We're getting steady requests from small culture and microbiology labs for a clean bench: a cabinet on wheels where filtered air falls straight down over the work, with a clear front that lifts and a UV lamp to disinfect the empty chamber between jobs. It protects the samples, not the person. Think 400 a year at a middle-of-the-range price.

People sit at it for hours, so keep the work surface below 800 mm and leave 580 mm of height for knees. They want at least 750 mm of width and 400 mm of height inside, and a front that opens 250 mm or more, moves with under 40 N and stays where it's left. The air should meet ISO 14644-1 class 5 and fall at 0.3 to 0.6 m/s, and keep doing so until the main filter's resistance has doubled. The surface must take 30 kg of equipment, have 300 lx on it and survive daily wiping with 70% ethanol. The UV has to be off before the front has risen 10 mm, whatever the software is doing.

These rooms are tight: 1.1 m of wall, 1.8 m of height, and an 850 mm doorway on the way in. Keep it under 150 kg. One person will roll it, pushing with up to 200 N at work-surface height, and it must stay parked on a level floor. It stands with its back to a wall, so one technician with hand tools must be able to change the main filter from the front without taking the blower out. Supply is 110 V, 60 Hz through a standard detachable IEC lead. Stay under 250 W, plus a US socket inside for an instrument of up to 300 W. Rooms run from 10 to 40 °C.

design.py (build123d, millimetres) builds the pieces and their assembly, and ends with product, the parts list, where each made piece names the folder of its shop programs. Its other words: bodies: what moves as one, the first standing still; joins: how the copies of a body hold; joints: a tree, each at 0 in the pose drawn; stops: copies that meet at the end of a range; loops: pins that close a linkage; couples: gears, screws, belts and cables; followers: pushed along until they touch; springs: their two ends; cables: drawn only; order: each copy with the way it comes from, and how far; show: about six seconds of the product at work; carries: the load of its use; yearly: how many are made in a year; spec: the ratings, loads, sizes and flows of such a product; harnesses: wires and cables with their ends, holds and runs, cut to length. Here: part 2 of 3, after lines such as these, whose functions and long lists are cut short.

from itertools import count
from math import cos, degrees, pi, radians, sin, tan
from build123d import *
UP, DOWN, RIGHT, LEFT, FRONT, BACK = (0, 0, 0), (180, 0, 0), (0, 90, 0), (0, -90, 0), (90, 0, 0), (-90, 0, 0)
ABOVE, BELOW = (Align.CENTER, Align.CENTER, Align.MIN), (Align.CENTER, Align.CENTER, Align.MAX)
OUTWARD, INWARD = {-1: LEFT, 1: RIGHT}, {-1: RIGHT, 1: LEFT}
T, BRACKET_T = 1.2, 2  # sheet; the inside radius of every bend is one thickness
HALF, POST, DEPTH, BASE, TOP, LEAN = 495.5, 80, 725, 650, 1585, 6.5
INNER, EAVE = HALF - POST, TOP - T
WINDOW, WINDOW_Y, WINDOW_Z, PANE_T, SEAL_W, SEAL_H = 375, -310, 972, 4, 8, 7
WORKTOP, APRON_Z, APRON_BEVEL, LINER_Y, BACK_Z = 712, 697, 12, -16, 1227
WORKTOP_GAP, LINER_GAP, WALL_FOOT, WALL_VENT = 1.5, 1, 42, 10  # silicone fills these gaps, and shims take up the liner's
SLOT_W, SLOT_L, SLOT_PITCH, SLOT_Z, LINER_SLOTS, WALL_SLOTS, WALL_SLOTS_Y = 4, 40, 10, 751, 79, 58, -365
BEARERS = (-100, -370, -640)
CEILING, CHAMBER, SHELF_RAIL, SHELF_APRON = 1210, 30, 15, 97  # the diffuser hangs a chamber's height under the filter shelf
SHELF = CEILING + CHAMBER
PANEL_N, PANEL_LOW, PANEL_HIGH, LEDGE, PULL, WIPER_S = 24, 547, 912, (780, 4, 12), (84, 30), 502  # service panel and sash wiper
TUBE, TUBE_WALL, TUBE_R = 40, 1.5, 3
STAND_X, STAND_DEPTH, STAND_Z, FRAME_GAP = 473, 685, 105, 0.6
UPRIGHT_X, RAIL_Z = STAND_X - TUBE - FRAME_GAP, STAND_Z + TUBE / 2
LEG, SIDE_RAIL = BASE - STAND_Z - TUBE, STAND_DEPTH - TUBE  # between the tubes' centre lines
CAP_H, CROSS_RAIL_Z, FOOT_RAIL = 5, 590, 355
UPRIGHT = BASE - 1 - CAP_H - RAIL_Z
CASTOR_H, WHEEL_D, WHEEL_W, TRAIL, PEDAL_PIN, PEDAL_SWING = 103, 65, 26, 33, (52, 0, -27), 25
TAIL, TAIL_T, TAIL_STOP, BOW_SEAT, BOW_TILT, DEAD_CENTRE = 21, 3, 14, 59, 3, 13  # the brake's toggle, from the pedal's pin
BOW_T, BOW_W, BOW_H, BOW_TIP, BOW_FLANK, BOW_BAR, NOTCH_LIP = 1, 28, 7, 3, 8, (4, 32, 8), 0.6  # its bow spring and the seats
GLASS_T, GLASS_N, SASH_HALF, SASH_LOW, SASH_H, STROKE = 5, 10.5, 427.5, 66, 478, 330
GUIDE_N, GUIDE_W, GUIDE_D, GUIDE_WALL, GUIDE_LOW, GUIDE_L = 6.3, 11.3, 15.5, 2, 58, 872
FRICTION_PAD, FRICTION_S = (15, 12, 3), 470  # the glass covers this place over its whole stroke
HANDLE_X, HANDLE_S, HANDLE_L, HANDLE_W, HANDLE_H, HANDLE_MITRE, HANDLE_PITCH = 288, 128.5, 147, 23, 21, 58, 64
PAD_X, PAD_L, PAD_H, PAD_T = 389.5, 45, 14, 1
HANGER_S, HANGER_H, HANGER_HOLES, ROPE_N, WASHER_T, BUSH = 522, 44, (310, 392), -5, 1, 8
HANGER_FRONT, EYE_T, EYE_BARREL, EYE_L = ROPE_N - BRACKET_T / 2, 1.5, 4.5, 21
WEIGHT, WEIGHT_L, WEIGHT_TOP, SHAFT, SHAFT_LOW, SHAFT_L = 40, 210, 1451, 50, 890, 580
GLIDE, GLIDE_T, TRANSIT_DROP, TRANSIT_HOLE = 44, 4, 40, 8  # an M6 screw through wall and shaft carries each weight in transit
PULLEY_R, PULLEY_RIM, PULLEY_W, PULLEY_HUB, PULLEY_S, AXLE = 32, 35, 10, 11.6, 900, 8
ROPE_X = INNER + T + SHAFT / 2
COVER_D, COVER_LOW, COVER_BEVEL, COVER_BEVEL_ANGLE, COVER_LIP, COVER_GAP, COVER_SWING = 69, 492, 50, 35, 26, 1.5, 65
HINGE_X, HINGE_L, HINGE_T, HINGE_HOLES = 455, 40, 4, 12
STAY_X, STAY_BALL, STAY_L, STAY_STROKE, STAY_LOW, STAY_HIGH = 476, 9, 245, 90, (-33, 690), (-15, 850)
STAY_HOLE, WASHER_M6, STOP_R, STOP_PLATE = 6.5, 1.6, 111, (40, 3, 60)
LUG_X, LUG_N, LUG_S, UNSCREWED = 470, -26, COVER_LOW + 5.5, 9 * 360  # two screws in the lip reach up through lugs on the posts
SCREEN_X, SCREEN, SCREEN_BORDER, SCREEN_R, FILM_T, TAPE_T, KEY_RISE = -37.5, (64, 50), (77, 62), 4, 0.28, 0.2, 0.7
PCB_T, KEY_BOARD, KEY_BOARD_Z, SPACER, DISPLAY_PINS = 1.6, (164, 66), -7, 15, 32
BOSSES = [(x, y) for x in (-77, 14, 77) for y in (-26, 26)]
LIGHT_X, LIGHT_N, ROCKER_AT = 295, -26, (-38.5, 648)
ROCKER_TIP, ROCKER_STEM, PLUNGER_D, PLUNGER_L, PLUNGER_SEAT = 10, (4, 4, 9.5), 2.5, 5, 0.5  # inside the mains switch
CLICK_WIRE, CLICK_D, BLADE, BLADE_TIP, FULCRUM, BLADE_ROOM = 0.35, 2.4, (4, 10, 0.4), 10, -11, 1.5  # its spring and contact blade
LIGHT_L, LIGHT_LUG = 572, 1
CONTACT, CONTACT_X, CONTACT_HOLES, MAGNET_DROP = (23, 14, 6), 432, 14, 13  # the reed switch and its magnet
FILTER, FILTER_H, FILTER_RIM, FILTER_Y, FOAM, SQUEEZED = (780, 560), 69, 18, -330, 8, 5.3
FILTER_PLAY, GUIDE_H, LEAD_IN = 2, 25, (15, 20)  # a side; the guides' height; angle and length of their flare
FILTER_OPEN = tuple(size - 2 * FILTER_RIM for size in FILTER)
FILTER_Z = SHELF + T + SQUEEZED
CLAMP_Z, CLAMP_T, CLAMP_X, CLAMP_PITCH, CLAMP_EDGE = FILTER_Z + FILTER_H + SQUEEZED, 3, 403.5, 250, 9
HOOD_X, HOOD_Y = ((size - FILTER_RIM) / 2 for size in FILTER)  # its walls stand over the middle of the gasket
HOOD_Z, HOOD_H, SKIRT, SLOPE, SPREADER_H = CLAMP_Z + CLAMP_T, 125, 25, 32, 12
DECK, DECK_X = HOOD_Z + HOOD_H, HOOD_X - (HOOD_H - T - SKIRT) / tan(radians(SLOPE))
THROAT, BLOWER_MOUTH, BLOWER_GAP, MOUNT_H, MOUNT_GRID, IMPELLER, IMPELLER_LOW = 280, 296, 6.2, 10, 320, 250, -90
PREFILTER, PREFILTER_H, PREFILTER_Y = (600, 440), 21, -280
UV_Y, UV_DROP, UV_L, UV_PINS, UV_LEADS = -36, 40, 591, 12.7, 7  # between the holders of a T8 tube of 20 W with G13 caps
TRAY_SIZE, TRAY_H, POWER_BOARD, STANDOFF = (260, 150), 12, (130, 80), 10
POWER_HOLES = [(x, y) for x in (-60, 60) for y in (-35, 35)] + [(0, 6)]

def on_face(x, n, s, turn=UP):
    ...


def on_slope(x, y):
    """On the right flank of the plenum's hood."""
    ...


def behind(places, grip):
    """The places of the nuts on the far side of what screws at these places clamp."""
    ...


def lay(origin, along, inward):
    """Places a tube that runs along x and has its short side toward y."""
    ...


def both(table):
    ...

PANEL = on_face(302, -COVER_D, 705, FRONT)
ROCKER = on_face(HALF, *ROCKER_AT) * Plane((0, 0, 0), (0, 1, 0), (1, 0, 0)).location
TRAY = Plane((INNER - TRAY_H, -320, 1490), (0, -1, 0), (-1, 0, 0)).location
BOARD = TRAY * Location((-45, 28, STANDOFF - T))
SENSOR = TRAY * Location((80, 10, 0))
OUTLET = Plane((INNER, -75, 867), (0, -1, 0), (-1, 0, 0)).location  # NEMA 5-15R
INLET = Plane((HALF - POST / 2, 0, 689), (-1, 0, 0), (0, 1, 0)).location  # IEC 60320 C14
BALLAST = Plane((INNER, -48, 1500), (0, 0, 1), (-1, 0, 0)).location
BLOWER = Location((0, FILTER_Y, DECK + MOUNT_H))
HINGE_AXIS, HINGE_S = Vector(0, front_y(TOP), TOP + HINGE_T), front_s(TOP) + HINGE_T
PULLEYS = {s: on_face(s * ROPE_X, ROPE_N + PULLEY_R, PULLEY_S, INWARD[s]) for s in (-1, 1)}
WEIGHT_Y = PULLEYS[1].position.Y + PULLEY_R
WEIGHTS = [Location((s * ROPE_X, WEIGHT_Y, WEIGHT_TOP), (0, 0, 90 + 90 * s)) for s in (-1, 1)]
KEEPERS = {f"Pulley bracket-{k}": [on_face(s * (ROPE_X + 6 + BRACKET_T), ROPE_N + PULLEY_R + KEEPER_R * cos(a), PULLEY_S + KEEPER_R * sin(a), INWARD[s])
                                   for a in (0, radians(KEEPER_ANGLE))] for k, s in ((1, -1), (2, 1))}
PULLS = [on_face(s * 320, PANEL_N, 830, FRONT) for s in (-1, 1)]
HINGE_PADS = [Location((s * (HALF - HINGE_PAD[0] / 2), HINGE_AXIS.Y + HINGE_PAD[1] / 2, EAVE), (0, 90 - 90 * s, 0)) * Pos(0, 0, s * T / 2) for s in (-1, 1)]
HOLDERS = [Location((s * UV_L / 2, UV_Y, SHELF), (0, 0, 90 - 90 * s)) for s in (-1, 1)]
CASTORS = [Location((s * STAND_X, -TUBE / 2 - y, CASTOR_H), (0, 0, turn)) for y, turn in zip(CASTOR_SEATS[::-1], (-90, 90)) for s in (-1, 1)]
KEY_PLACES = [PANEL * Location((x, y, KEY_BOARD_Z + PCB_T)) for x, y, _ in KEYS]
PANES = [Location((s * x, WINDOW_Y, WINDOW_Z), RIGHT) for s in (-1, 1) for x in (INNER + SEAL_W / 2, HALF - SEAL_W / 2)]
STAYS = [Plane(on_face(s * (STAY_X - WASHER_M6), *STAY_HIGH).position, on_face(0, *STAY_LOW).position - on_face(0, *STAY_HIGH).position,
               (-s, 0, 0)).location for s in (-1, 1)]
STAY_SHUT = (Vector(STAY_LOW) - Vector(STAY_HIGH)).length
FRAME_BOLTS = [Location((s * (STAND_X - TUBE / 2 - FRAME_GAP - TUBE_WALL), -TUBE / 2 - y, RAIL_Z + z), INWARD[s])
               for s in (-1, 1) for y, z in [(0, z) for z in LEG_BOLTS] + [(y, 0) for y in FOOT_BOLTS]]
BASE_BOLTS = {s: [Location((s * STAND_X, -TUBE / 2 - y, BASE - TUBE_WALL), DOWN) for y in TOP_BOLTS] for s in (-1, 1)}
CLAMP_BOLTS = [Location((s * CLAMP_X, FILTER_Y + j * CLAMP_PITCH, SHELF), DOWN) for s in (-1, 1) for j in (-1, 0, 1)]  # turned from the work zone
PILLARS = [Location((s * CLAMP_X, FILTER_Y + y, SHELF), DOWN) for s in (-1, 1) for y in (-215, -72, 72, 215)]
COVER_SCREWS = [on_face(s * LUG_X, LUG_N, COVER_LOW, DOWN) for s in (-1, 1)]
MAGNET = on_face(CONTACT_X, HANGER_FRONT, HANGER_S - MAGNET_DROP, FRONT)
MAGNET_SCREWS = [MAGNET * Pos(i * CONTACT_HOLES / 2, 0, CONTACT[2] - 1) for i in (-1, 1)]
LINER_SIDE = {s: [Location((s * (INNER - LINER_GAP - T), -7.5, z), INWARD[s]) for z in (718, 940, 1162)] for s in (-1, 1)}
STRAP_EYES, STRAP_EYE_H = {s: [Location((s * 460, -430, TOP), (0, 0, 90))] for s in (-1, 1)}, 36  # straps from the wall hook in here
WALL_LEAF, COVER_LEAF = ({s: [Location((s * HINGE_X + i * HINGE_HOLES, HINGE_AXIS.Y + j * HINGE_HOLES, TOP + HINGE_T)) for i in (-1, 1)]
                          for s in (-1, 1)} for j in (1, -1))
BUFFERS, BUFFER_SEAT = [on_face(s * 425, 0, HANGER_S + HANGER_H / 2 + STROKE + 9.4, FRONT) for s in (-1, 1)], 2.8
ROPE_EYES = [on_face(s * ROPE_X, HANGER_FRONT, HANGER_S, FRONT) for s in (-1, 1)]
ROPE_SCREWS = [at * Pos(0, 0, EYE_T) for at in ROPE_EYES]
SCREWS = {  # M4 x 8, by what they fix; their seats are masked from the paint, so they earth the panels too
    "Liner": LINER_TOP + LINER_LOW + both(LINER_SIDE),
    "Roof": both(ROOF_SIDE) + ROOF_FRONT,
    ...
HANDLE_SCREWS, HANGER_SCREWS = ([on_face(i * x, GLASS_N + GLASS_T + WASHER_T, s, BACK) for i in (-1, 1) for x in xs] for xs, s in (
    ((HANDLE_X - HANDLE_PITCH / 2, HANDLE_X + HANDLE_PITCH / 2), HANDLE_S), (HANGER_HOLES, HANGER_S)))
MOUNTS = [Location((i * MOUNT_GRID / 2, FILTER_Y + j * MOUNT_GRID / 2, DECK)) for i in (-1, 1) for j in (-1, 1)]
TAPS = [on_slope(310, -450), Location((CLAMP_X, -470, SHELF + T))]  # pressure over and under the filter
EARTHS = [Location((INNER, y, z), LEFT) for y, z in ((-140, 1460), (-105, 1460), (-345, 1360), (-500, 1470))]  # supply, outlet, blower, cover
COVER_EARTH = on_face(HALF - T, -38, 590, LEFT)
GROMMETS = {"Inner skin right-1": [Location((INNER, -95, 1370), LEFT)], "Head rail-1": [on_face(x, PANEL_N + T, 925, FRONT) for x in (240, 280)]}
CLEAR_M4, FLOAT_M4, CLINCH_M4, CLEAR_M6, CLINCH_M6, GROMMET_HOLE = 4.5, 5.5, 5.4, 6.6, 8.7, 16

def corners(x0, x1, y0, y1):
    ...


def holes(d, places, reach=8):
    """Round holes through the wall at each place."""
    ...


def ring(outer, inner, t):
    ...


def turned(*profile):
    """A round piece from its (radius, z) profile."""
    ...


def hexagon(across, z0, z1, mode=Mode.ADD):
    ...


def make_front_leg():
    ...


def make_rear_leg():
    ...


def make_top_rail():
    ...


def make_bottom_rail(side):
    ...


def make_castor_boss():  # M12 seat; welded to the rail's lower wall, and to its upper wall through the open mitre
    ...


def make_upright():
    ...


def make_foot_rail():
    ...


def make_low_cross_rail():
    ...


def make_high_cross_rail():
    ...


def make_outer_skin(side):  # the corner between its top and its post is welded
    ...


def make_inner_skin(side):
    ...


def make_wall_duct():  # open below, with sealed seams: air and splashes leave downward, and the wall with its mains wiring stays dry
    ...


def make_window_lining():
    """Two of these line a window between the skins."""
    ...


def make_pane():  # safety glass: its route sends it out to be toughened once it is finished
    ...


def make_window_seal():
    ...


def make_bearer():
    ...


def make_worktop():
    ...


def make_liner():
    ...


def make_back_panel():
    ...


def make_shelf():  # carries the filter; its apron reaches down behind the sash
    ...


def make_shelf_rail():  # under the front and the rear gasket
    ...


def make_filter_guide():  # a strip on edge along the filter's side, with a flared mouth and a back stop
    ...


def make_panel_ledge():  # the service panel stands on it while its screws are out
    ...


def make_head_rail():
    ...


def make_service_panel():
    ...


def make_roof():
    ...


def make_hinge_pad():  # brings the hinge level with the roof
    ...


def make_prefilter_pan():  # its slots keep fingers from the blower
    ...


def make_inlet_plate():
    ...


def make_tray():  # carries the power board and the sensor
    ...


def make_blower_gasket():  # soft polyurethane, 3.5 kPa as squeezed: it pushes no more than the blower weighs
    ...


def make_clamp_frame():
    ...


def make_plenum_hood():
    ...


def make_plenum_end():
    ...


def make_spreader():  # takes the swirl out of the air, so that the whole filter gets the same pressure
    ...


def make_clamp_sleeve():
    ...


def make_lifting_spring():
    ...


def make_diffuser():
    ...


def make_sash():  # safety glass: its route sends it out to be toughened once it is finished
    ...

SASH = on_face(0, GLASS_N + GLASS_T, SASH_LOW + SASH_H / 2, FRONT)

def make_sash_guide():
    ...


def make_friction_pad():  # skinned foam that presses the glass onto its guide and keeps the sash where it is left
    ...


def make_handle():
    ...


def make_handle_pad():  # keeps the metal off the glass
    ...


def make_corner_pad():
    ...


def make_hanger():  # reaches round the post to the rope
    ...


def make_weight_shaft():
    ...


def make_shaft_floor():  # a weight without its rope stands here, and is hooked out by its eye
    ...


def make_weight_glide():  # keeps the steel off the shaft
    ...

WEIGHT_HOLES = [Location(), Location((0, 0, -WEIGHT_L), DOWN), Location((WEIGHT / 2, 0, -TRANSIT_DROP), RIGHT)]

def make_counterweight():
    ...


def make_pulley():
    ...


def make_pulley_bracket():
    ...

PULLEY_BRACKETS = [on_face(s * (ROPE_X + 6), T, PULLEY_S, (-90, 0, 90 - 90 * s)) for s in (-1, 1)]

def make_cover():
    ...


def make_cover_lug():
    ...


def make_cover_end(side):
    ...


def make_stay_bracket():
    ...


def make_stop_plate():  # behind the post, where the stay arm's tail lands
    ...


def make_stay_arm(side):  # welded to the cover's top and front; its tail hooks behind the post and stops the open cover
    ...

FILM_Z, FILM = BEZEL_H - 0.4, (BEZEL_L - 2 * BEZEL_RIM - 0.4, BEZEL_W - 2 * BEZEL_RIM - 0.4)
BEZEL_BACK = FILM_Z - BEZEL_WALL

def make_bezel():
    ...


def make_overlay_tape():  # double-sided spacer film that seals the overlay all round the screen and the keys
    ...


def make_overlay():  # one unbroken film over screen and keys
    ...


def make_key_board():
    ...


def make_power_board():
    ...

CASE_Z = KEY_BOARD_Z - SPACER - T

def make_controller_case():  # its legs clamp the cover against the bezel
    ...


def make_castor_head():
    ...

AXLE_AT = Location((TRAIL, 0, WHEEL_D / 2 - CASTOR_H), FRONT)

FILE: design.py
PEDAL_TAIL = Rot(0, DEAD_CENTRE - BOW_TILT, 0)
TAIL_NOTCH, FORK_NOTCH = PEDAL_TAIL * Pos(-TAIL, 0, 0) * Rot(0, 0, 180), Rot(0, -BOW_TILT, 0) * Pos(-BOW_SEAT, 0, 0)


def notch(place):
    """A square vee that opens along the place's x and seats a tip of the brake's spring."""
    with Locations(place * Rot(0, 45, 0) * Pos(-BOW_T / 2, 0, -BOW_T / 2)):
        Box(TAIL_T, BOW_W + 0.4, TAIL_T, align=(Align.MIN, Align.CENTER, Align.MIN), mode=Mode.SUBTRACT)


def make_castor_fork():
    with BuildPart() as fork:
        add(turned((6.1, -14.2), (25, -14.2), (26, -17), (25, -21.2), (6.1, -21.2)))
        with Locations((35, 0, -20)):
            Box(30, 35, 2.4)
        for side in -1, 1:
            with BuildSketch(Plane.XZ.offset(side * 16.3)):
                with Locations((-16, -22), (PEDAL_PIN[0] - 4, -22)):
                    Circle(3)
                with Locations((PEDAL_PIN[0], PEDAL_PIN[2])):
                    Circle(5)
                with Locations((TRAIL, AXLE_AT.position.Z)):
                    Circle(10)
                make_hull()
            extrude(amount=1.2, both=True)
        with Locations(AXLE_AT):
            Cylinder(4, 47)
            with Locations((0, 0, 19.5), (0, 0, -19.5)):
                Cylinder(7, 4)
        with Locations(Location(PEDAL_PIN, FRONT)):
            Cylinder(2.5, 39)
        seat = Pos(*PEDAL_PIN) * FORK_NOTCH
        with Locations(seat.position + Vector(NOTCH_LIP, 0, 1.5)):
            Box(*BOW_BAR, align=(Align.MAX, Align.CENTER, Align.CENTER))  # seats the brake's spring, between the cheeks
        notch(seat)
        with Locations(Location(PEDAL_PIN, (0, -PEDAL_SWING, 0)) * PEDAL_TAIL * Location((-TAIL_STOP, 0, -TAIL_T / 2), FRONT)):
            Cylinder(2, BOW_BAR[1], align=(Align.CENTER, Align.MAX, Align.CENTER))  # stops the tail of the released pedal
    return fork.part


def make_castor_hub():
    return turned((4.1, -14.8), (9, -14.8), (9, -10), (18, -10), (19, -13), (23, -13), (23, 13), (19, 13), (18, 10), (9, 10), (9, 14.8), (4.1, 14.8))


def make_castor_tyre():
    with BuildPart() as tyre:
        Cylinder(WHEEL_D / 2, WHEEL_W)
        fillet(edges().filter_by(GeomType.CIRCLE), 7)
        Cylinder(23, WHEEL_W, mode=Mode.SUBTRACT)
    return tyre.part


def make_castor_pedal():
    """Trodden down, with its shoe on the tread; the origin is its pin."""
    shoe = Vector(TRAIL - PEDAL_PIN[0], AXLE_AT.position.Z - PEDAL_PIN[2]) + Vector(WHEEL_D / 2, 0).rotate(Axis.Z, 30)
    with BuildPart() as pedal:
        with BuildSketch(Plane.XZ):
            Polygon((2, -4), (14, -8), shoe + Vector(4, 0), shoe, shoe + Vector(2, -3.4), (24, -38), (38, -50), (39, -42), (28, -24), (21, 2),
                    (27, 11), (25, 12.5), (17, 4), (2, 4), align=None)
            Rectangle(TAIL + NOTCH_LIP, TAIL_T, BOW_TILT - DEAD_CENTRE, (Align.MAX, Align.CENTER))  # tail
            Circle(4.8)
            Circle(2.6, mode=Mode.SUBTRACT)
            with Locations(*[(23 + 1.6 * k, -5 - 6 * k) for k in range(3)]):
                Circle(1.5)  # tread ribs
        extrude(amount=14.8, both=True)
        notch(TAIL_NOTCH)
    return pedal.part


def make_castor_spring():  # sprung in between the notches of fork and pedal, 0.7 shorter than it is free
    chord = TAIL_NOTCH.position - FORK_NOTCH.position
    half = [(0, 0), (BOW_TIP, 0), (BOW_TIP + BOW_FLANK, -BOW_H)]
    with BuildPart() as spring:
        with BuildSketch(Plane(FORK_NOTCH.position, chord, (0, -1, 0))):
            with BuildLine():
                FilletPolyline(*half, *[(chord.length - x, y) for x, y in half[::-1]], radius=4.5 * BOW_T)
                offset(amount=BOW_T / 2)
            make_face()
        extrude(amount=BOW_W / 2, both=True)
    return spring.part


def make_hinge_leaf(knuckles):
    """One leaf of a die-cast hinge; the pin lies along x."""
    with BuildPart() as leaf:
        with BuildSketch(Plane.XY.offset(-HINGE_T)):
            with Locations((0, 12.2)):
                RectangleRounded(HINGE_L, 15.6, 2)
        extrude(amount=HINGE_T)
        for x, length in knuckles:
            with Locations(Location((x, 0, 0), RIGHT)):
                Cylinder(HINGE_T - 0.1, length)
            with Locations((x, 0, -HINGE_T + 0.1)):
                Box(length, 8, HINGE_T - 0.1, align=(Align.CENTER, Align.MIN, Align.MIN))
        with Locations(Rot(*RIGHT)):
            Cylinder(1.5, HINGE_L) if len(knuckles) > 1 else Cylinder(1.55, HINGE_L, mode=Mode.SUBTRACT)
        with Locations((-HINGE_HOLES, HINGE_HOLES), (HINGE_HOLES, HINGE_HOLES)):
            CounterSinkHole(CLEAR_M4 / 2, 4.5, counter_sink_angle=90)
    return leaf.part


def ball_socket(x, toward):
    """The end fitting of a gas spring, its shank along x."""
    with BuildPart() as socket:
        with Locations((x, 0, STAY_BALL - 2.4)):
            Cylinder(6.5, 8, align=ABOVE)
        fillet(faces().sort_by(Axis.Z)[-1].edges(), 1.2)
        with Locations(Location((x + toward * 5.2, 0, STAY_BALL), OUTWARD[toward])):
            Cylinder(4, 10.8, align=ABOVE)
        with Locations((x, 0, STAY_BALL)):
            Sphere(4.1, mode=Mode.SUBTRACT)
    return socket.part


def make_stay_tube():
    with BuildPart() as stay:
        with Locations(Location((136, 0, STAY_BALL), RIGHT)):
            Cylinder(7.5, 120, align=BELOW)
            fillet(faces().sort_by(Axis.X)[0].edges(), 3)
            fillet(faces().sort_by(Axis.X)[-1].edges(), 1.5)
            Cylinder(3.1, 114, align=BELOW, mode=Mode.SUBTRACT)
            with Locations((0, 0, -9)):
                Torus(8.1, 1.2, mode=Mode.SUBTRACT)
        add(ball_socket(0, 1))
    return stay.part


def make_stay_rod():
    with BuildPart() as stay:
        with Locations(Location((STAY_L - 16, 0, STAY_BALL), RIGHT)):
            Cylinder(3, STAY_L - STAY_STROKE - 40, align=BELOW)
        add(ball_socket(STAY_L, -1))
    return stay.part


def make_stay_stud(x):
    with BuildPart() as stud:
        with Locations((x, 0, 0)):
            add(make_nut(1, 8, 0.35 * STAY_BALL))
            Cylinder(2.16, STAY_BALL, align=ABOVE)
            Cylinder(3, 10, align=BELOW)
            with Locations((0, 0, STAY_BALL)):
                Sphere(4)
    return stud.part


BLOWER_BOX = (70, -135, 20)  # where the leads leave the run capacitor's box


def make_blower_frame():
    with BuildPart() as frame:
        Box(MOUNT_GRID + 20, MOUNT_GRID + 20, 2, align=ABOVE)
        holes(200, [Location()])
        holes(CLEAR_M4, [BLOWER.inverse() * at for at in MOUNTS], 15)
        add(ring((BLOWER_MOUTH + 2,) * 2, (THROAT - 2,) * 2, MOUNT_H - BLOWER_GAP).moved(Pos(0, 0, BLOWER_GAP - MOUNT_H)))
        add(turned((101, 2), (99, 2), (82, -6), (76, -22), (78, -22), (84, -7), (101, 0)))  # inlet ring
        with Locations((BLOWER_BOX[0] - 30, BLOWER_BOX[1], 2)):
            Box(60, 36, 34, align=ABOVE)
        with GridLocations(240, 240, 2, 2):
            Cylinder(4, 6 - IMPELLER_LOW, align=BELOW)
        with Locations(*[Location((0, 0, IMPELLER_LOW - 6), (0, 0, turn)) for turn in (-45, 45)]):
            Box(352, 16, 2, align=BELOW)
            Cylinder(8, 40, align=ABOVE)  # the stator's axle
    return frame.part


def make_blower_wheel():
    with BuildPart() as wheel:
        with BuildSketch(Plane.XY.offset(IMPELLER_LOW)):
            with PolarLocations(100, 7):
                Rectangle(70, 2, rotation=-60)
        extrude(amount=58)
        add(turned((80, -32), (IMPELLER / 2, -32), (IMPELLER / 2, -30), (82, -30), (82, -18), (80, -18)))
        with Locations((0, 0, IMPELLER_LOW)):
            Cylinder(IMPELLER / 2, 2, align=ABOVE)
            Cylinder(46, 45, align=ABOVE)  # external rotor
            Cylinder(8.1, 34.1, align=ABOVE, mode=Mode.SUBTRACT)
    return wheel.part


def make_blower_mount():
    return turned((0, -10), (2, -10), (2, 0), (5, 0), (5, MOUNT_H), (2, MOUNT_H), (2, MOUNT_H + 10), (0, MOUNT_H + 10))


def make_filter_frame():
    return ring(FILTER, FILTER_OPEN, FILTER_H)


def make_filter_gasket():  # soft closed-cell neoprene sponge, 25 kPa as squeezed
    return ring(FILTER, FILTER_OPEN, FOAM)


def make_filter_medium(size, height):
    with BuildPart() as medium:
        with BuildSketch():
            RectangleRounded(*size, 2)
        extrude(amount=height)
    return medium.part


def make_prefilter_frame():
    with BuildPart() as frame:
        add(ring(PREFILTER, (PREFILTER[0] - 24, PREFILTER[1] - 24), PREFILTER_H))
        with Locations((0, 0, PREFILTER_H)):
            Box(10, PREFILTER[1], 9, align=BELOW)  # it is lifted out by this bar
    return frame.part


def make_uv_tube():
    with BuildPart() as lamp:
        Cylinder(13, UV_L - 1)
        with GridLocations(0, UV_PINS, 1, 2):
            Cylinder(1.2, UV_L + 13)
    return lamp.part


def make_lamp_holder():
    """G13: the pins go up the slot and turn a quarter in the ring groove."""
    with BuildPart() as holder:
        with BuildSketch(Plane.YZ):
            with Locations((0, -UV_DROP)):
                Circle(14)
            Rectangle(28, UV_DROP, align=(Align.CENTER, Align.MAX))
        extrude(amount=11)
        Box(28, 28, 3, align=(Align.MIN, Align.CENTER, Align.MAX))
        with Locations((UV_LEADS, 0, 0)):
            Cylinder(5, 8, align=ABOVE)  # the leads' sleeve
        with BuildSketch(Plane.YZ):
            with Locations((0, -UV_DROP)):
                Circle(UV_PINS / 2 + 1.22)
                Circle(UV_PINS / 2 - 1.22, mode=Mode.SUBTRACT)
                with Locations((0, -5)):
                    Rectangle(2.8, 22)
        extrude(amount=8, mode=Mode.SUBTRACT)
        holes(CLEAR_M4, [Pos(20, 0, 0)])
    return holder.part


def lugged_box(length, width, height, pitch):
    with BuildPart() as unit:
        Box(length, width, height, align=ABOVE)
        Box(pitch + 14, 16, 3, align=ABOVE)
        holes(CLEAR_M4, [Pos(i * pitch / 2, 0, 0) for i in (-1, 1)])
    return unit.part


def make_ballast():
    return lugged_box(112, 40, 26, 136)


def make_pressure_sensor():
    with BuildPart() as sensor:
        add(lugged_box(40, 34, 16, 52))
        with Locations(*[Location((i * 10, -17, 9), FRONT) for i in (-1, 1)]):
            Cylinder(1.7, 8, align=ABOVE)
    return sensor.part


def make_hose_barb():
    with BuildPart() as barb:
        add(turned((0, -5), (2, -5), (2, 3), (1.5, 3), (1.5, 7), (1.8, 7), (1.4, 11), (0, 11)))
        hexagon(7, 0, 3)
        Cylinder(0.8, 30, mode=Mode.SUBTRACT)
    return barb.part


def make_work_light():
    """It lies on its side on two lugs, and shines toward +y, through the sash."""
    with BuildPart() as batten:
        with Locations((0, 4, 0)):
            Box(LIGHT_L, 32, 22, align=ABOVE)
        fillet(faces().sort_by(Axis.Y)[-1].edges().filter_by(Axis.X), 10)
        Box(2 * LIGHT_X + 14, 16, LIGHT_LUG, align=ABOVE)
        holes(CLEAR_M4, [Pos(i * LIGHT_X, 0, 0) for i in (-1, 1)])
    return batten.part


FLAP_PIN = (0, 29, 16)


def make_outlet():
    with BuildPart() as outlet:
        with BuildSketch():
            RectangleRounded(86, 90, 5)
        extrude(amount=12)
        Box(48, 48, 22, align=BELOW)
        with Locations((-6.35, 0, 12), (6.35, 0, 12)):
            Box(2, 7, 36, mode=Mode.SUBTRACT)  # NEMA 5-15R: blades 12.7 apart, earth pin 11.9 below
        with Locations((-6.35, 0, 12)):
            Box(2, 8.7, 36, mode=Mode.SUBTRACT)  # the wider slot is the neutral
        holes(5.2, [Pos(0, -11.9, 12)], 22)
        with Locations((0, 40, 12), (0, -40, 12)):
            CounterBoreHole(CLEAR_M4 / 2, 4.2, 9)
        with Locations((-39, FLAP_PIN[1], 12), (39, FLAP_PIN[1], 12)):
            Box(5, 8, 8, align=ABOVE)
        with Locations(Location(FLAP_PIN, RIGHT)):
            Cylinder(1.5, 80)
    return outlet.part


def make_outlet_flap():
    with BuildPart() as flap:
        with Locations((0, -4, 12)):
            Box(72, FLAP_PIN[1] * 2, 11, align=ABOVE)
            Box(68, FLAP_PIN[1] * 2 - 4, 9, align=ABOVE, mode=Mode.SUBTRACT)
        with Locations((20, -37, 22)):
            Box(24, 12, 2)  # finger tab
        with Locations(Location(FLAP_PIN, RIGHT) * Pos(0, -0.2, 0)):
            Cylinder(3.9, 72)
        holes(3.2, [Location(FLAP_PIN, RIGHT)], 40)
    return flap.part


def make_inlet():
    with BuildPart() as inlet:
        with BuildSketch():
            RectangleRounded(31, 36, 2)
            with GridLocations(40, 0, 2, 1):
                Circle(5)
            make_hull()
        extrude(amount=3)
        with BuildSketch():
            RectangleRounded(27.1, 31.6, 2.3)
        extrude(amount=-24)
        with BuildSketch(Plane.XY.offset(3)):
            Polygon((-12.3, -3.3), (12.3, -3.3), (12.3, 8.3), (7.3, 13.3), (-7.3, 13.3), (-12.3, 8.3), align=None)
        extrude(amount=-16.5, mode=Mode.SUBTRACT)
        with Locations(*[(x, y, -14) for x, y in INLET_PINS.values()]):
            Box(2, 4, 15.5, align=ABOVE)
            Box(0.8, 4.8, 18, align=BELOW)
        with Locations((-20, 0, 3), (20, 0, 3)):
            CounterSinkHole(1.7, 3.36, counter_sink_angle=90)
        with Locations((0, -10.2, 3)):
            Box(24, 8, 3, mode=Mode.SUBTRACT)
            Box(23, 7, 3, align=BELOW)  # fuse drawer
    return inlet.part


INLET_PINS = {"L": (-7, 3), "N": (7, 3), "PE": (0, 7)}  # C14: pins 4 x 2, 14 apart, earth 4 off; from outside, line lies left
INLET_SCREWS = [INLET * Location((i * 20, 0, T + 3)) for i in (-1, 1)]


BLADE_AT = Location((0, 0, FULCRUM), (-BLADE_TIP, 0, 0))
PLUNGER_REACH = (-FULCRUM * cos(radians(BLADE_TIP)) - BLADE[2] - PLUNGER_D / 2) / cos(radians(ROCKER_TIP + BLADE_TIP)) + PLUNGER_D / 2
PLUNGER_AT, CLICK_L = Rot(ROCKER_TIP, 0, 0) * Pos(0, 0, PLUNGER_L - PLUNGER_REACH), PLUNGER_REACH - PLUNGER_L + PLUNGER_SEAT


def make_rocker_switch():
    with BuildPart() as body:
        add(turned((0, -14), (9.85, -14), (9.85, -9), (10.5, -1.4), (9.85, -1.25), (9.85, 0), (11.5, 0), (11.5, 1), (10.5, 2), (0, 2)))
        Sphere(8.5, mode=Mode.SUBTRACT)
        with Locations(Rot(ROCKER_TIP, 0, 0), Rot(-ROCKER_TIP, 0, 0)):  # the flanks of this slot stop the rocker's stem
            Box(ROCKER_STEM[0] + 0.4, ROCKER_STEM[1], -FULCRUM, align=BELOW, mode=Mode.SUBTRACT)
        with Locations((0, 0, FULCRUM)):
            Box(BLADE[0] + 0.4, BLADE[1] + 0.4, 2 * BLADE_ROOM, mode=Mode.SUBTRACT)
        with BuildSketch(Plane.YZ):  # the middle terminal's knife edge, between the line terminal's contact and an insulating rest
            with Locations((0, FULCRUM - BLADE_ROOM)):
                Polygon((-0.8, 0), (0.8, 0), (0, BLADE_ROOM), align=None)
                with GridLocations(BLADE[1] - 1, 0, 2, 1):
                    Rectangle(1, BLADE_ROOM - BLADE[1] / 2 * sin(radians(BLADE_TIP)), align=(Align.CENTER, Align.MIN))
        extrude(amount=BLADE[0] / 2, both=True)
        with Locations(*[(0, y, -14) for y in (-5.5, 0, 5.5)]):
            Box(4.8, 0.8, 8, align=BELOW)
    return body.part


def make_rocker():
    with BuildPart() as rocker:
        Sphere(8.3)
        with BuildSketch(Plane.YZ):
            Polygon((-9, 1.8), (0, 1.8), (9, 5), (9, 9), (-9, 9), align=None)
        extrude(amount=9, both=True, mode=Mode.SUBTRACT)
        with Locations(Rot(ROCKER_TIP, 0, 0)):  # the stem, bored for plunger and spring
            Box(*ROCKER_STEM, align=BELOW)
            with Locations((0, 0, PLUNGER_SEAT)):
                Cylinder(PLUNGER_D / 2 + 0.05, PLUNGER_REACH, align=BELOW, mode=Mode.SUBTRACT)
    return rocker.part


def make_rocker_plunger():
    with BuildPart() as plunger:
        Cylinder(PLUNGER_D / 2, PLUNGER_L - PLUNGER_D / 2, align=BELOW)
        with Locations((0, 0, PLUNGER_D / 2 - PLUNGER_L)):
            Sphere(PLUNGER_D / 2)
    return plunger.part


def make_rocker_spring():  # ten coils, 10 long when free
    return make_washer(CLICK_D - 2 * CLICK_WIRE, CLICK_D, CLICK_L)


def make_key_switch():
    with BuildPart() as body:
        Box(6, 6, 3.5, align=ABOVE)
        with GridLocations(0, 4.5, 1, 2):
            Box(9, 0.7, 0.3, align=ABOVE)
        holes(3.7, [Pos(0, 0, 3.5)], 1.05)
    return body.part


def make_display():
    height = BEZEL_BACK - KEY_BOARD_Z - PCB_T - 0.2
    with BuildPart() as display:
        with Locations((0, 0, height)):
            Box(70, 56, 3.4, align=BELOW)
        with GridLocations(2 * DISPLAY_PINS, 0, 2, 1):
            Box(2.5, 20, height - 3.4, align=ABOVE)  # pin header and foot
    return display.part


def make_block(*size):
    with BuildPart() as block:
        Box(*size, align=ABOVE)
    return block.part


def make_magnet():
    with BuildPart() as magnet:
        Box(*CONTACT, align=ABOVE)
        with Locations(*[(i * CONTACT_HOLES / 2, 0, CONTACT[2]) for i in (-1, 1)]):
            CounterBoreHole(1.6, 3, 1)
    return magnet.part


def make_sash_wiper():
    """Its foot is stuck to the shelf's apron, and its lip lies on the back of the glass."""
    reach = GLASS_N + GLASS_T - PANEL_N - T - 0.4
    with BuildPart() as wiper:
        with BuildSketch(Plane.YZ):
            Polygon((0, 0), (0, 12), (-1.5, 12), (reach, 4.6), (reach, 4), (-1.5, 10.5), (-1.5, 0), align=None)
        extrude(amount=INNER - 0.5, both=True)
    return wiper.part


def make_panel_pull():
    with BuildPart() as pull:
        with BuildSketch():
            RectangleRounded(PULL[0] + 6, PULL[1] + 6, 4)
        extrude(amount=1.5)
        with BuildSketch():
            RectangleRounded(PULL[0] - 0.2, PULL[1] - 0.2, 2)
        extrude(amount=-16)
        with Locations((0, 0, -T - 0.1)):
            Box(PULL[0] + 1, 10, 2, align=BELOW)  # snaps
        with Locations((0, 0, 1.5)):
            Box(PULL[0] - 4, PULL[1] - 4, 16, align=BELOW, mode=Mode.SUBTRACT)
    return pull.part


def make_pillar():
    with BuildPart() as pillar:
        hexagon(7, 0, CHAMBER)
        Cylinder(2, 8, align=BELOW)
        holes(4, [Pos(0, 0, CHAMBER)])
    return pillar.part


def make_rope_eye():
    with BuildPart() as eye:
        with BuildSketch():
            Circle(4.5)
            Rectangle(4, 9, align=(Align.CENTER, Align.MIN))
            Circle(2.15, mode=Mode.SUBTRACT)
        extrude(amount=EYE_T)
        with Locations(Location((0, EYE_L, EYE_BARREL / 2 + 0.1), FRONT)):
            Cylinder(EYE_BARREL / 2, 14, align=ABOVE)
            Cylinder(1, 12, align=ABOVE, mode=Mode.SUBTRACT)
    return eye.part


def make_buffer_washer():
    return turned(*corners(2.15, 5.3, -BUFFER_SEAT, 1 - BUFFER_SEAT))


def make_sash_buffer():
    with BuildPart() as buffer:
        add(turned((2.15, 0), (2.15, -BUFFER_SEAT), (4.5, -BUFFER_SEAT), (4.5, -10), (8.5, -10), (10, 0)))
        fillet(edges().group_by(Axis.Z)[0].sort_by(SortBy.LENGTH)[-1], 1.1)
        add(make_buffer_washer(), mode=Mode.SUBTRACT)
    return buffer.part


def make_tube_cap():
    with BuildPart() as cap:
        with BuildSketch():
            RectangleRounded(TUBE, TUBE, TUBE_R)
        extrude(amount=CAP_H)
        fillet(faces().sort_by(Axis.Z)[-1].edges(), 2)
        with Locations((0, 0, -13)):
            add(ring((TUBE - 2 * TUBE_WALL + 0.1,) * 2, (TUBE - 9,) * 2, 13))
    return cap.part


def make_tie_mount():
    with BuildPart() as mount:
        Box(20, 20, 1.5, align=ABOVE)
        Box(8, 10, 4.5, align=ABOVE)
        with Locations((0, 0, 1.5)):
            Box(4.5, 10, 1.8, align=ABOVE, mode=Mode.SUBTRACT)
    return mount.part


# ---------------------------------------------------------------- standard parts

def make_screw(d, length, head, height, socket, kind="cap"):
    tops = {"cap": [(head / 2, 0), (head / 2, 0.9 * height), (0.45 * head, height)],
            "dome": [(head / 2, 0), (head / 2, 0.2 * height), (0.4 * head, 0.7 * height), (0.22 * head, height)],
            "sunk": [(head / 2, 0)]}
    neck, top = (-height, 0) if kind == "sunk" else (0, height)
    with BuildPart() as screw:
        add(turned((0, -length), (0.4 * d, -length), (d / 2, 0.12 * d - length), (d / 2, neck), *tops[kind], (0, top)))
        if socket:
            hexagon(socket, top - 0.6 * height, top, Mode.SUBTRACT)
        else:
            with Locations((0, 0, top), Location((0, 0, top), (0, 0, 90))):
                Box(d, 0.2 * d, height, mode=Mode.SUBTRACT)
    return screw.part


def make_nut(d, across, height, collar=0):
    with BuildPart() as nut:
        hexagon(across, 0, height)
        Cylinder(0.45 * across, height + collar, align=ABOVE)
        holes(d, [Location()], 10)
    return nut.part


def make_washer(bore, outside, height):
    return turned((bore / 2, 0), (outside / 2, 0), (outside / 2, height), (bore / 2, height))


def make_insert(d, shank, depth, head, height):
    """Clinch nuts and rivet nuts: the head stands on z = 0, the shank goes down."""
    return turned((d / 2, -depth), (shank / 2, -depth), (shank / 2, 0), (head / 2, 0), (head / 2, height), (d / 2, height))


def make_shoulder_screw():
    with BuildPart() as screw:
        add(turned((0, -11), (3, -11), (3, 0), (AXLE / 2 - 0.01, 0), (AXLE / 2 - 0.01, 12), (6.5, 12), (6.5, 17.5), (0, 17.5)))
        hexagon(4, 14.2, 17.5, Mode.SUBTRACT)
    return screw.part


def make_eye_bolt():
    with BuildPart() as bolt:
        add(turned((0, -13), (3, -13), (3, 0), (10, 0), (10, 2.7), (2, 6), (0, 6)))
        with Locations(Location((0, 0, 18), FRONT)):
            Torus(14, 4)
    return bolt.part


def make_hole_plug():
    return turned((0, 0), (11.2, 0), (11.2, -9.5), (12, -9.5), (13, -1.9), (12.45, -1.55), (12.45, 0), (15, 0), (15, 1.2), (0, 1.5))


def make_grommet():
    return turned((6, 2), (6, -3.5), (7.8, -3.5), (9.2, -1.5), (8, -1.5), (8, 0), (10.5, 0), (10.5, 2))


def flat(table):
    return [at for places in table.values() for at in places]


FRAME_NUTS = [at * Pos(0, 0, -TUBE_WALL - FRAME_GAP) for at in FRAME_BOLTS]
PLUGS = [at * Pos(0, 0, TUBE - TUBE_WALL) for at in FRAME_BOLTS]
STAY_ENDS = [at * Pos(STAY_SHUT, 0, 0) for at in STAYS]
STAY_RODS = [at * Pos(-STAY_L, 0, 0) for at in STAY_ENDS]

AXLES = [at * Pos(0, 0, -6) for at in PULLEYS.values()]
LIGHT_NUTS = behind(SCREWS["Work light"], T + LIGHT_LUG)
STUD_NUTS = [at * Pos(0, 0, 1.6) for at in EARTHS] + [COVER_EARTH * Pos(0, 0, 2)]  # each on a ring terminal
BUMPERS = [on_face(s * 490, -COVER_GAP, COVER_LOW + 14, BACK) for s in (-1, 1)]
REED = on_face(CONTACT_X, -17, COVER_LOW + T)  # 2.8 under the magnet with the sash down: 4 of lift, or opening the cover, cuts the UV lamp
TIES = {  # cable tie mounts: what they are stuck to, and their place with x along the bundle
    **{name: ("Tray-1", Plane((INNER - TRAY_H, y, z), along, (-1, 0, 0)).location) for name, y, z, along in (
        ("supply", -240, 1430, (0, 0, -1)), ("fan", -286, 1430, (0, 0, -1)), ("lid", -313, 1430, (0, 0, -1)), ("signal", -425, 1550, (0, -1, 0)))},
    **{name: ("Inner skin right-1", Plane((INNER, y, z), along, (-1, 0, 0)).location) for name, y, z, along in (
        ("wall rear", -180, 1382, (0, 1, 0)), ("wall front", -460, 1385, (0, -1, 0)), ("wall top", -535, 1500, (0, 0, 1)))},
    "deck inner": ("Plenum hood-1", Location((198, -400, DECK))), "deck outer": ("Plenum hood-1", on_slope(310, -290)),
    **{name: ("Back panel-1", Location((x, -T, 1350), FRONT)) for name, x in (("back right", 350), ("back middle", 50), ("back left", -240))},
    **{name: ("Cover-1", Location((x, HINGE_AXIS.Y - 35, EAVE), DOWN)) for name, x in (("hinge right", 375), ("hinge left", 150))},
    **{name: ("Cover-1", on_face(x, T - COVER_D, s, (-90, 0, 90))) for name, x, s in (
        ("cover top", 410, 850), ("cover middle", 410, 700), ("cover low", 385, 590), ("keys top", 115, 850), ("keys", 255, 780), ("reed", 300, 630))},
}

if __name__ == "__main__":
    leg, rear_leg, top_rail, upright, foot_rail, cross_rail = make_front_leg(), make_rear_leg(), make_top_rail(), make_upright(), make_foot_rail(), make_low_cross_rail()
    head, fork, hub, tyre, pedal = make_castor_head(), make_castor_fork(), make_castor_hub(), make_castor_tyre(), make_castor_pedal()
    lining, seal, pane, bearer = make_window_lining(), make_window_seal(), make_pane(), make_bearer()
    m4x8, m4x14, m4_sunk = make_screw(4, 8, 7.6, 2.2, 2.5, "dome"), make_screw(4, 14, 7.6, 2.2, 2.5, "dome"), make_screw(4, 12, 9, 2.5, 2.5, "sunk")
    lock_m4, m6x12, stud = make_nut(4, 7, 3.2, 1.8), make_screw(6, 12, 10, 6, 5), turned((0, 0), (2, 0), (2, 12), (0, 12))
    clinch, clinch_m6 = make_insert(4, CLINCH_M4, 0.9, 7.9, 2), make_insert(6, CLINCH_M6, 0.9, 11, 4)
    assembly = Compound(children=[
        *[lay((s * STAND_X, -TUBE / 2 - SIDE_RAIL, RAIL_Z), (0, 0, 1), (0, 1, 0)) * leg for s in (-1, 1)],  # Front leg
        *[lay((s * STAND_X, -TUBE / 2, RAIL_Z + LEG * (s > 0)), (0, 0, -s), (0, -1, 0)) * rear_leg for s in (-1, 1)],  # Rear leg
        *[lay((s * STAND_X, -TUBE / 2, RAIL_Z + LEG), (0, -1, 0), (0, 0, -1)) * top_rail for s in (-1, 1)],  # Top rail
        lay((-STAND_X, -TUBE / 2, RAIL_Z), (0, -1, 0), (0, 0, 1)) * make_bottom_rail(-1),  # Bottom rail left-1
        lay((STAND_X, -TUBE / 2, RAIL_Z), (0, -1, 0), (0, 0, 1)) * make_bottom_rail(1),  # Bottom rail right-1
        *[lay((s * UPRIGHT_X, -TUBE / 2, RAIL_Z), (0, 0, 1), (-s, 0, 0)) * upright for s in (-1, 1)],  # Upright
        *[lay((s * UPRIGHT_X, -TUBE, RAIL_Z), (0, -1, 0), (-s, 0, 0)) * foot_rail for s in (-1, 1)],  # Foot rail
        lay((-UPRIGHT_X, -TUBE / 2, RAIL_Z), (1, 0, 0), (0, 0, 1)) * cross_rail,  # Low cross rail-1
        lay((-UPRIGHT_X, -TUBE - FOOT_RAIL, RAIL_Z), (1, 0, 0), (0, 1, 0)) * cross_rail,  # Low cross rail-2
        Location((TUBE / 2 - UPRIGHT_X, -TUBE / 2, CROSS_RAIL_Z)) * make_high_cross_rail(),  # High cross rail-1
        *(FRAME_NUTS * make_insert(8, 11, 16.4, 12, FRAME_GAP)),  # Frame nut
        *(FRAME_BOLTS * make_screw(8, 20, 13, 8, 6)),  # Frame bolt
        *(PLUGS * make_hole_plug()),  # Hole plug
        *([Pos(s * UPRIGHT_X, -TUBE / 2, RAIL_Z + UPRIGHT) for s in (-1, 1)] * make_tube_cap()),  # Tube cap
        *(CASTORS * make_castor_boss()),  # Castor boss
        *(CASTORS * head),  # Castor head
        *(CASTORS * fork),  # Castor fork
        *[at * AXLE_AT * hub for at in CASTORS],  # Castor hub
        *[at * AXLE_AT * tyre for at in CASTORS],  # Castor tyre
        *[at * Pos(*PEDAL_PIN) * pedal for at in CASTORS[:2]],  # Castor pedal
        *([at * Pos(*PEDAL_PIN) for at in CASTORS[:2]] * make_castor_spring()),  # Castor spring
        *(both(BASE_BOLTS) * m6x12),  # Base bolt

        Location() * make_outer_skin(-1),  # Outer skin left-1
        Location() * make_outer_skin(1),  # Outer skin right-1
        Location() * make_inner_skin(-1),  # Inner skin left-1
        Location() * make_inner_skin(1),  # Inner skin right-1
        *([Plane((s * (HALF - WALL_FOOT), WALL_SLOTS_Y, BASE), (0, -s, 0), (-s, 0, 0)).location for s in (-1, 1)] * make_wall_duct()),  # Wall duct
        *[Location((s * (HALF - POST / 2), WINDOW_Y, WINDOW_Z), turn) * lining for s in (-1, 1) for turn in (UP, DOWN)],  # Window lining
        *(PANES * pane),  # Pane
        *[at * Rot(0, 0, 90 * k) * Pos(-WINDOW / 2, -WINDOW / 2, 0) * seal for at in PANES for k in range(4)],  # Window seal
        *[Location((-INNER, y, WORKTOP - T - TUBE / 2)) * bearer for y in BEARERS],  # Bearer
        Location() * make_worktop(),  # Worktop-1
        Location() * make_liner(),  # Liner-1
        *(behind(both(LINER_SIDE), T) * make_washer(4.3, 12, LINER_GAP)),  # Liner shim
        Location() * make_back_panel(),  # Back panel-1
        Location() * make_shelf(),  # Shelf-1
        *([Pos(-INNER, FILTER_Y + j * HOOD_Y, SHELF - SHELF_RAIL / 2) for j in (-1, 1)] * make_shelf_rail()),  # Shelf rail
        *([Plane((s * (FILTER[0] / 2 + FILTER_PLAY), FILTER_Y + FILTER[1] / 2, SHELF + T + GUIDE_H / 2), (0, -1, 0), (s, 0, 0)).location
           for s in (-1, 1)] * make_filter_guide()),  # Filter guide
        on_face(0, PANEL_N + T - LEDGE[1] / 2, PANEL_LOW - LEDGE[2]) * make_panel_ledge(),  # Panel ledge-1
        on_face(0, PANEL_N + T, WIPER_S) * make_sash_wiper(),  # Sash wiper-1
        Location() * make_head_rail(),  # Head rail-1
        Location() * make_service_panel(),  # Service panel-1
        *(PULLS * make_panel_pull()),  # Panel pull
        Location() * make_roof(),  # Roof-1
        *(HINGE_PADS * make_hinge_pad()),  # Hinge pad
        Location((0, PREFILTER_Y, EAVE - PREFILTER_H)) * make_prefilter_pan(),  # Prefilter pan-1
        Location((0, PREFILTER_Y, TOP - PREFILTER_H)) * make_prefilter_frame(),  # Prefilter frame-1
        Location((0, PREFILTER_Y, TOP - PREFILTER_H + 4)) * make_filter_medium((PREFILTER[0] - 24, PREFILTER[1] - 24), 8),  # Prefilter pad-1

        *([Pos(0, FILTER_Y, z) for z in (SHELF + T, CLAMP_Z - FOAM)] * make_filter_gasket()),  # Filter gasket
        Location((0, FILTER_Y, FILTER_Z)) * make_filter_frame(),  # HEPA frame-1
        Location((0, FILTER_Y, FILTER_Z + 4)) * make_filter_medium(FILTER_OPEN, FILTER_H - 8),  # HEPA filter medium-1
        Location() * make_clamp_frame(),  # Clamp frame-1
        Location() * make_plenum_hood(),  # Plenum hood-1
        *([Location((0, FILTER_Y + y, HOOD_Z), FRONT) for y in (-HOOD_Y, HOOD_Y + T)] * make_plenum_end()),  # Plenum end
        Location((0, FILTER_Y, HOOD_Z + SPREADER_H)) * make_spreader(),  # Spreader-1
        *(behind(CLAMP_BOLTS, T) * make_clamp_sleeve()),  # Clamp sleeve
        *(behind(CLAMP_BOLTS, T) * make_lifting_spring()),  # Lifting spring
        *(CLAMP_BOLTS * make_screw(6, 100, 10, 6, 5)),  # Clamp bolt
        *(PILLARS * make_pillar()),  # Diffuser pillar
        Location() * make_diffuser(),  # Diffuser-1
        Location((0, FILTER_Y, DECK)) * make_blower_gasket(),  # Blower gasket-1
        *(MOUNTS * make_blower_mount()),  # Blower mount
        BLOWER * make_blower_frame(),  # Blower frame-1
        BLOWER * make_blower_wheel(),  # Blower wheel-1
        *([at * Pos(0, 0, MOUNT_H + 2) for at in MOUNTS] * lock_m4),  # Blower nut
        *(TAPS * make_hose_barb()),  # Pressure tap

        SASH * make_sash(),  # Sash-1
        *([on_face(s * INNER, GUIDE_N + GUIDE_W / 2, GUIDE_LOW, (0, 0, 90 - 90 * s)) for s in (-1, 1)] * make_sash_guide()),  # Sash guide
        *([on_face(s * (INNER + FRICTION_PAD[1] / 2), GUIDE_N + GUIDE_WALL, FRICTION_S, (-90, 0, 90)) for s in (-1, 1)] * make_friction_pad()),  # Friction pad
        *([on_face(s * HANDLE_X, GLASS_N - PAD_T, HANDLE_S, (0, 0, 180)) for s in (-1, 1)] * make_handle()),  # Handle
        *([on_face(s * HANDLE_X, GLASS_N, HANDLE_S, FRONT) for s in (-1, 1)] * make_handle_pad()),  # Handle pad
        *([on_face(s * PAD_X, GLASS_N, SASH_LOW) for s in (-1, 1)] * make_corner_pad()),  # Corner pad
        *([on_face(0, GLASS_N - WASHER_T, HANGER_S, (90, 0, 90 - 90 * s)) for s in (-1, 1)] * make_hanger()),  # Hanger
        *((HANDLE_SCREWS + HANGER_SCREWS) * m4x14),  # Sash screw
        *((behind(HANDLE_SCREWS + HANGER_SCREWS, 0) + behind(HANGER_SCREWS, WASHER_T + GLASS_T)) * make_washer(4.3, 12, WASHER_T)),  # Glass washer
        *(behind(HANDLE_SCREWS + HANGER_SCREWS, WASHER_T) * make_washer(4.3, BUSH, GLASS_T)),  # Glass bush
        MAGNET * make_magnet(),  # Magnet-1
        *(MAGNET_SCREWS * make_screw(2.9, 9.5, 5.5, 2.4, 0, "dome")),  # Magnet screw
        *(ROPE_EYES * make_rope_eye()),  # Rope eye
        *(ROPE_SCREWS * make_screw(4, 6, 7.6, 2.2, 2.5, "dome")),  # Rope screw
        *([Plane((s * ROPE_X, WEIGHT_Y, SHAFT_LOW), (0, 0, 1), (-s, 0, 0)).location for s in (-1, 1)] * make_weight_shaft()),  # Weight shaft
        *([Pos(s * ROPE_X, WEIGHT_Y, SHAFT_LOW - BRACKET_T) for s in (-1, 1)] * make_shaft_floor()),  # Shaft floor
        *(WEIGHTS * make_counterweight()),  # Counterweight
        *([at * end for end in WEIGHT_HOLES[:2] for at in WEIGHTS] * make_weight_glide()),  # Weight glide
        *([at * WEIGHT_HOLES[1] * Pos(0, 0, GLIDE_T) for at in WEIGHTS] * make_washer(6.4, 18, WASHER_M6)),  # Glide washer
        *([at * WEIGHT_HOLES[1] * Pos(0, 0, GLIDE_T + WASHER_M6) for at in WEIGHTS] * make_screw(6, 16, 10, 6, 5)),  # Glide screw
        *(([at * Pos(0, 0, GLIDE_T) for at in WEIGHTS] + both(STRAP_EYES)) * make_eye_bolt()),  # Eye bolt
        *(list(PULLEYS.values()) * make_pulley()),  # Pulley
        *(PULLEY_BRACKETS * make_pulley_bracket()),  # Pulley bracket
        *(flat(KEEPERS) * stud),  # Rope keeper
        *(AXLES * make_shoulder_screw()),  # Pulley axle
        *(behind(AXLES, BRACKET_T) * make_nut(6, 10, 5.2, 1.8)),  # Lock nut
        *(behind(BUFFERS, 0) * make_sash_buffer()),  # Sash buffer
        *(behind(BUFFERS, 0) * make_buffer_washer()),  # Buffer washer

        Location() * make_cover(),  # Cover-1
        Location() * make_cover_end(-1),  # Cover end left-1
        Location() * make_cover_end(1),  # Cover end right-1
        *(BUMPERS * turned((0, 0), (5, 0), (4.2, COVER_GAP), (0, COVER_GAP))),  # Cover bumper
        *([on_face(s * LUG_X, 0, LUG_S) for s in (-1, 1)] * make_cover_lug()),  # Cover lug
        *(COVER_SCREWS * make_screw(4, 10, 7.6, 2.2, 2.5, "dome")),  # Cover screw
        *([Location(HINGE_AXIS + (s * HINGE_X, 0, 0)) for s in (-1, 1)] * make_hinge_leaf([(-15, 10), (15, 10)])),  # Hinge wall leaf
        *([Location(HINGE_AXIS + (s * HINGE_X, 0, 0), (0, 0, 180)) for s in (-1, 1)] * make_hinge_leaf([(0, 19.6)])),  # Hinge cover leaf
        *((both(WALL_LEAF) + both(COVER_LEAF)) * m4_sunk),  # Hinge screw
        *([on_face(s * (STAY_X + BRACKET_T), 0, STAY_LOW[1], (90, 0, 90 + 90 * s)) for s in (-1, 1)] * make_stay_bracket()),  # Stay bracket
        *([on_face(s * (HALF - 2 * T - STOP_PLATE[0] / 2), T + STOP_PLATE[1] / 2, HINGE_S - STOP_R) for s in (-1, 1)] * make_stop_plate()),  # Stop plate
        Location() * make_stay_arm(-1),  # Stay arm left-1
        Location() * make_stay_arm(1),  # Stay arm right-1
        *(STAYS * make_stay_tube()),  # Gas stay tube
        *(STAY_RODS * make_stay_rod()),  # Gas stay rod
        *(STAYS * make_stay_stud(0)),  # Gas stay tube stud
        *(STAY_RODS * make_stay_stud(STAY_L)),  # Gas stay rod stud
        *(behind(STAYS + STAY_ENDS, 0) * make_washer(6.4, 12, WASHER_M6)),  # Stay washer
        *(behind(STAYS + STAY_ENDS, WASHER_M6 + BRACKET_T) * make_nut(6, 10, 5.2)),  # Stay nut
        PANEL * make_bezel(),  # Bezel-1
        PANEL * Pos(0, 0, FILM_Z - TAPE_T) * make_overlay_tape(),  # Overlay tape-1
        PANEL * Pos(0, 0, FILM_Z) * make_overlay(),  # Overlay-1
        PANEL * Pos(0, 0, KEY_BOARD_Z) * make_key_board(),  # Key board-1
        PANEL * Pos(SCREEN_X, 0, KEY_BOARD_Z + PCB_T) * make_display(),  # Display-1
        *(KEY_PLACES * make_key_switch()),  # Key switch
        *(KEY_PLACES * turned((0, 2.7), (1.75, 2.7), (1.75, 9.5), (0, 9.5))),  # Key button
        PANEL * make_controller_case(),  # Controller case-1
        *([PANEL * Pos(x, y, CASE_Z + T) for x, y in BOSSES] * make_washer(3.2, 6, SPACER)),  # Case spacer
        *([PANEL * Location((x, y, CASE_Z), DOWN) for x, y in BOSSES] * make_screw(2.9, 25, 5.5, 2.4, 0, "dome")),  # Case screw
        ROCKER * make_rocker_switch(),  # Mains switch-1
        ROCKER * make_rocker(),  # Mains rocker-1
        ROCKER * PLUNGER_AT * make_rocker_spring(),  # Rocker spring-1
        ROCKER * PLUNGER_AT * make_rocker_plunger(),  # Rocker plunger-1
        ROCKER * BLADE_AT * make_block(*BLADE),  # Rocker contact-1
        on_face(0, LIGHT_N, COVER_LOW + T) * make_work_light(),  # Work light-1
        *(LIGHT_NUTS * lock_m4),  # Light nut
        REED * make_block(*CONTACT),  # Reed switch-1

        TRAY * make_tray(),  # Tray-1
        BOARD * make_power_board(),  # Power board-1
        *([BOARD * Pos(x, y, -STANDOFF) for x, y in POWER_HOLES] * make_washer(3, 4.2, STANDOFF)),  # Standoff
        *([BOARD * Pos(x, y, PCB_T) for x, y in POWER_HOLES] * make_screw(3, 6, 5.6, 2.4, 0, "dome")),  # Board screw
        SENSOR * make_pressure_sensor(),  # Pressure sensor-1
        BALLAST * make_ballast(),  # Ballast-1
        *(HOLDERS * make_lamp_holder()),  # Lamp holder
        Location((0, UV_Y, SHELF - UV_DROP), RIGHT) * make_uv_tube(),  # UV lamp-1
        OUTLET * make_outlet(),  # Outlet-1
        OUTLET * make_outlet_flap(),  # Outlet flap-1
        INLET * make_inlet_plate(),  # Inlet plate-1
        INLET * Pos(0, 0, T) * make_inlet(),  # Mains inlet-1
        *(INLET_SCREWS * make_screw(3, 10, 6.7, 1.86, 2, "sunk")),  # Inlet screw
        *(behind(INLET_SCREWS, 3 + T) * make_nut(3, 5.5, 2.4)),  # Inlet nut
        *([at * Pos(0, 0, -T) for at in EARTHS] * stud),  # Earth stud
        COVER_EARTH * turned((0, 0), (2.75, 0), (2.75, 1), (2, 1), (2, 12), (0, 12)),  # Weld stud-1
        *(STUD_NUTS * lock_m4),  # Stud nut
        *(flat(GROMMETS) * make_grommet()),  # Grommet
        *([at for _, at in TIES.values()] * make_tie_mount()),  # Tie mount
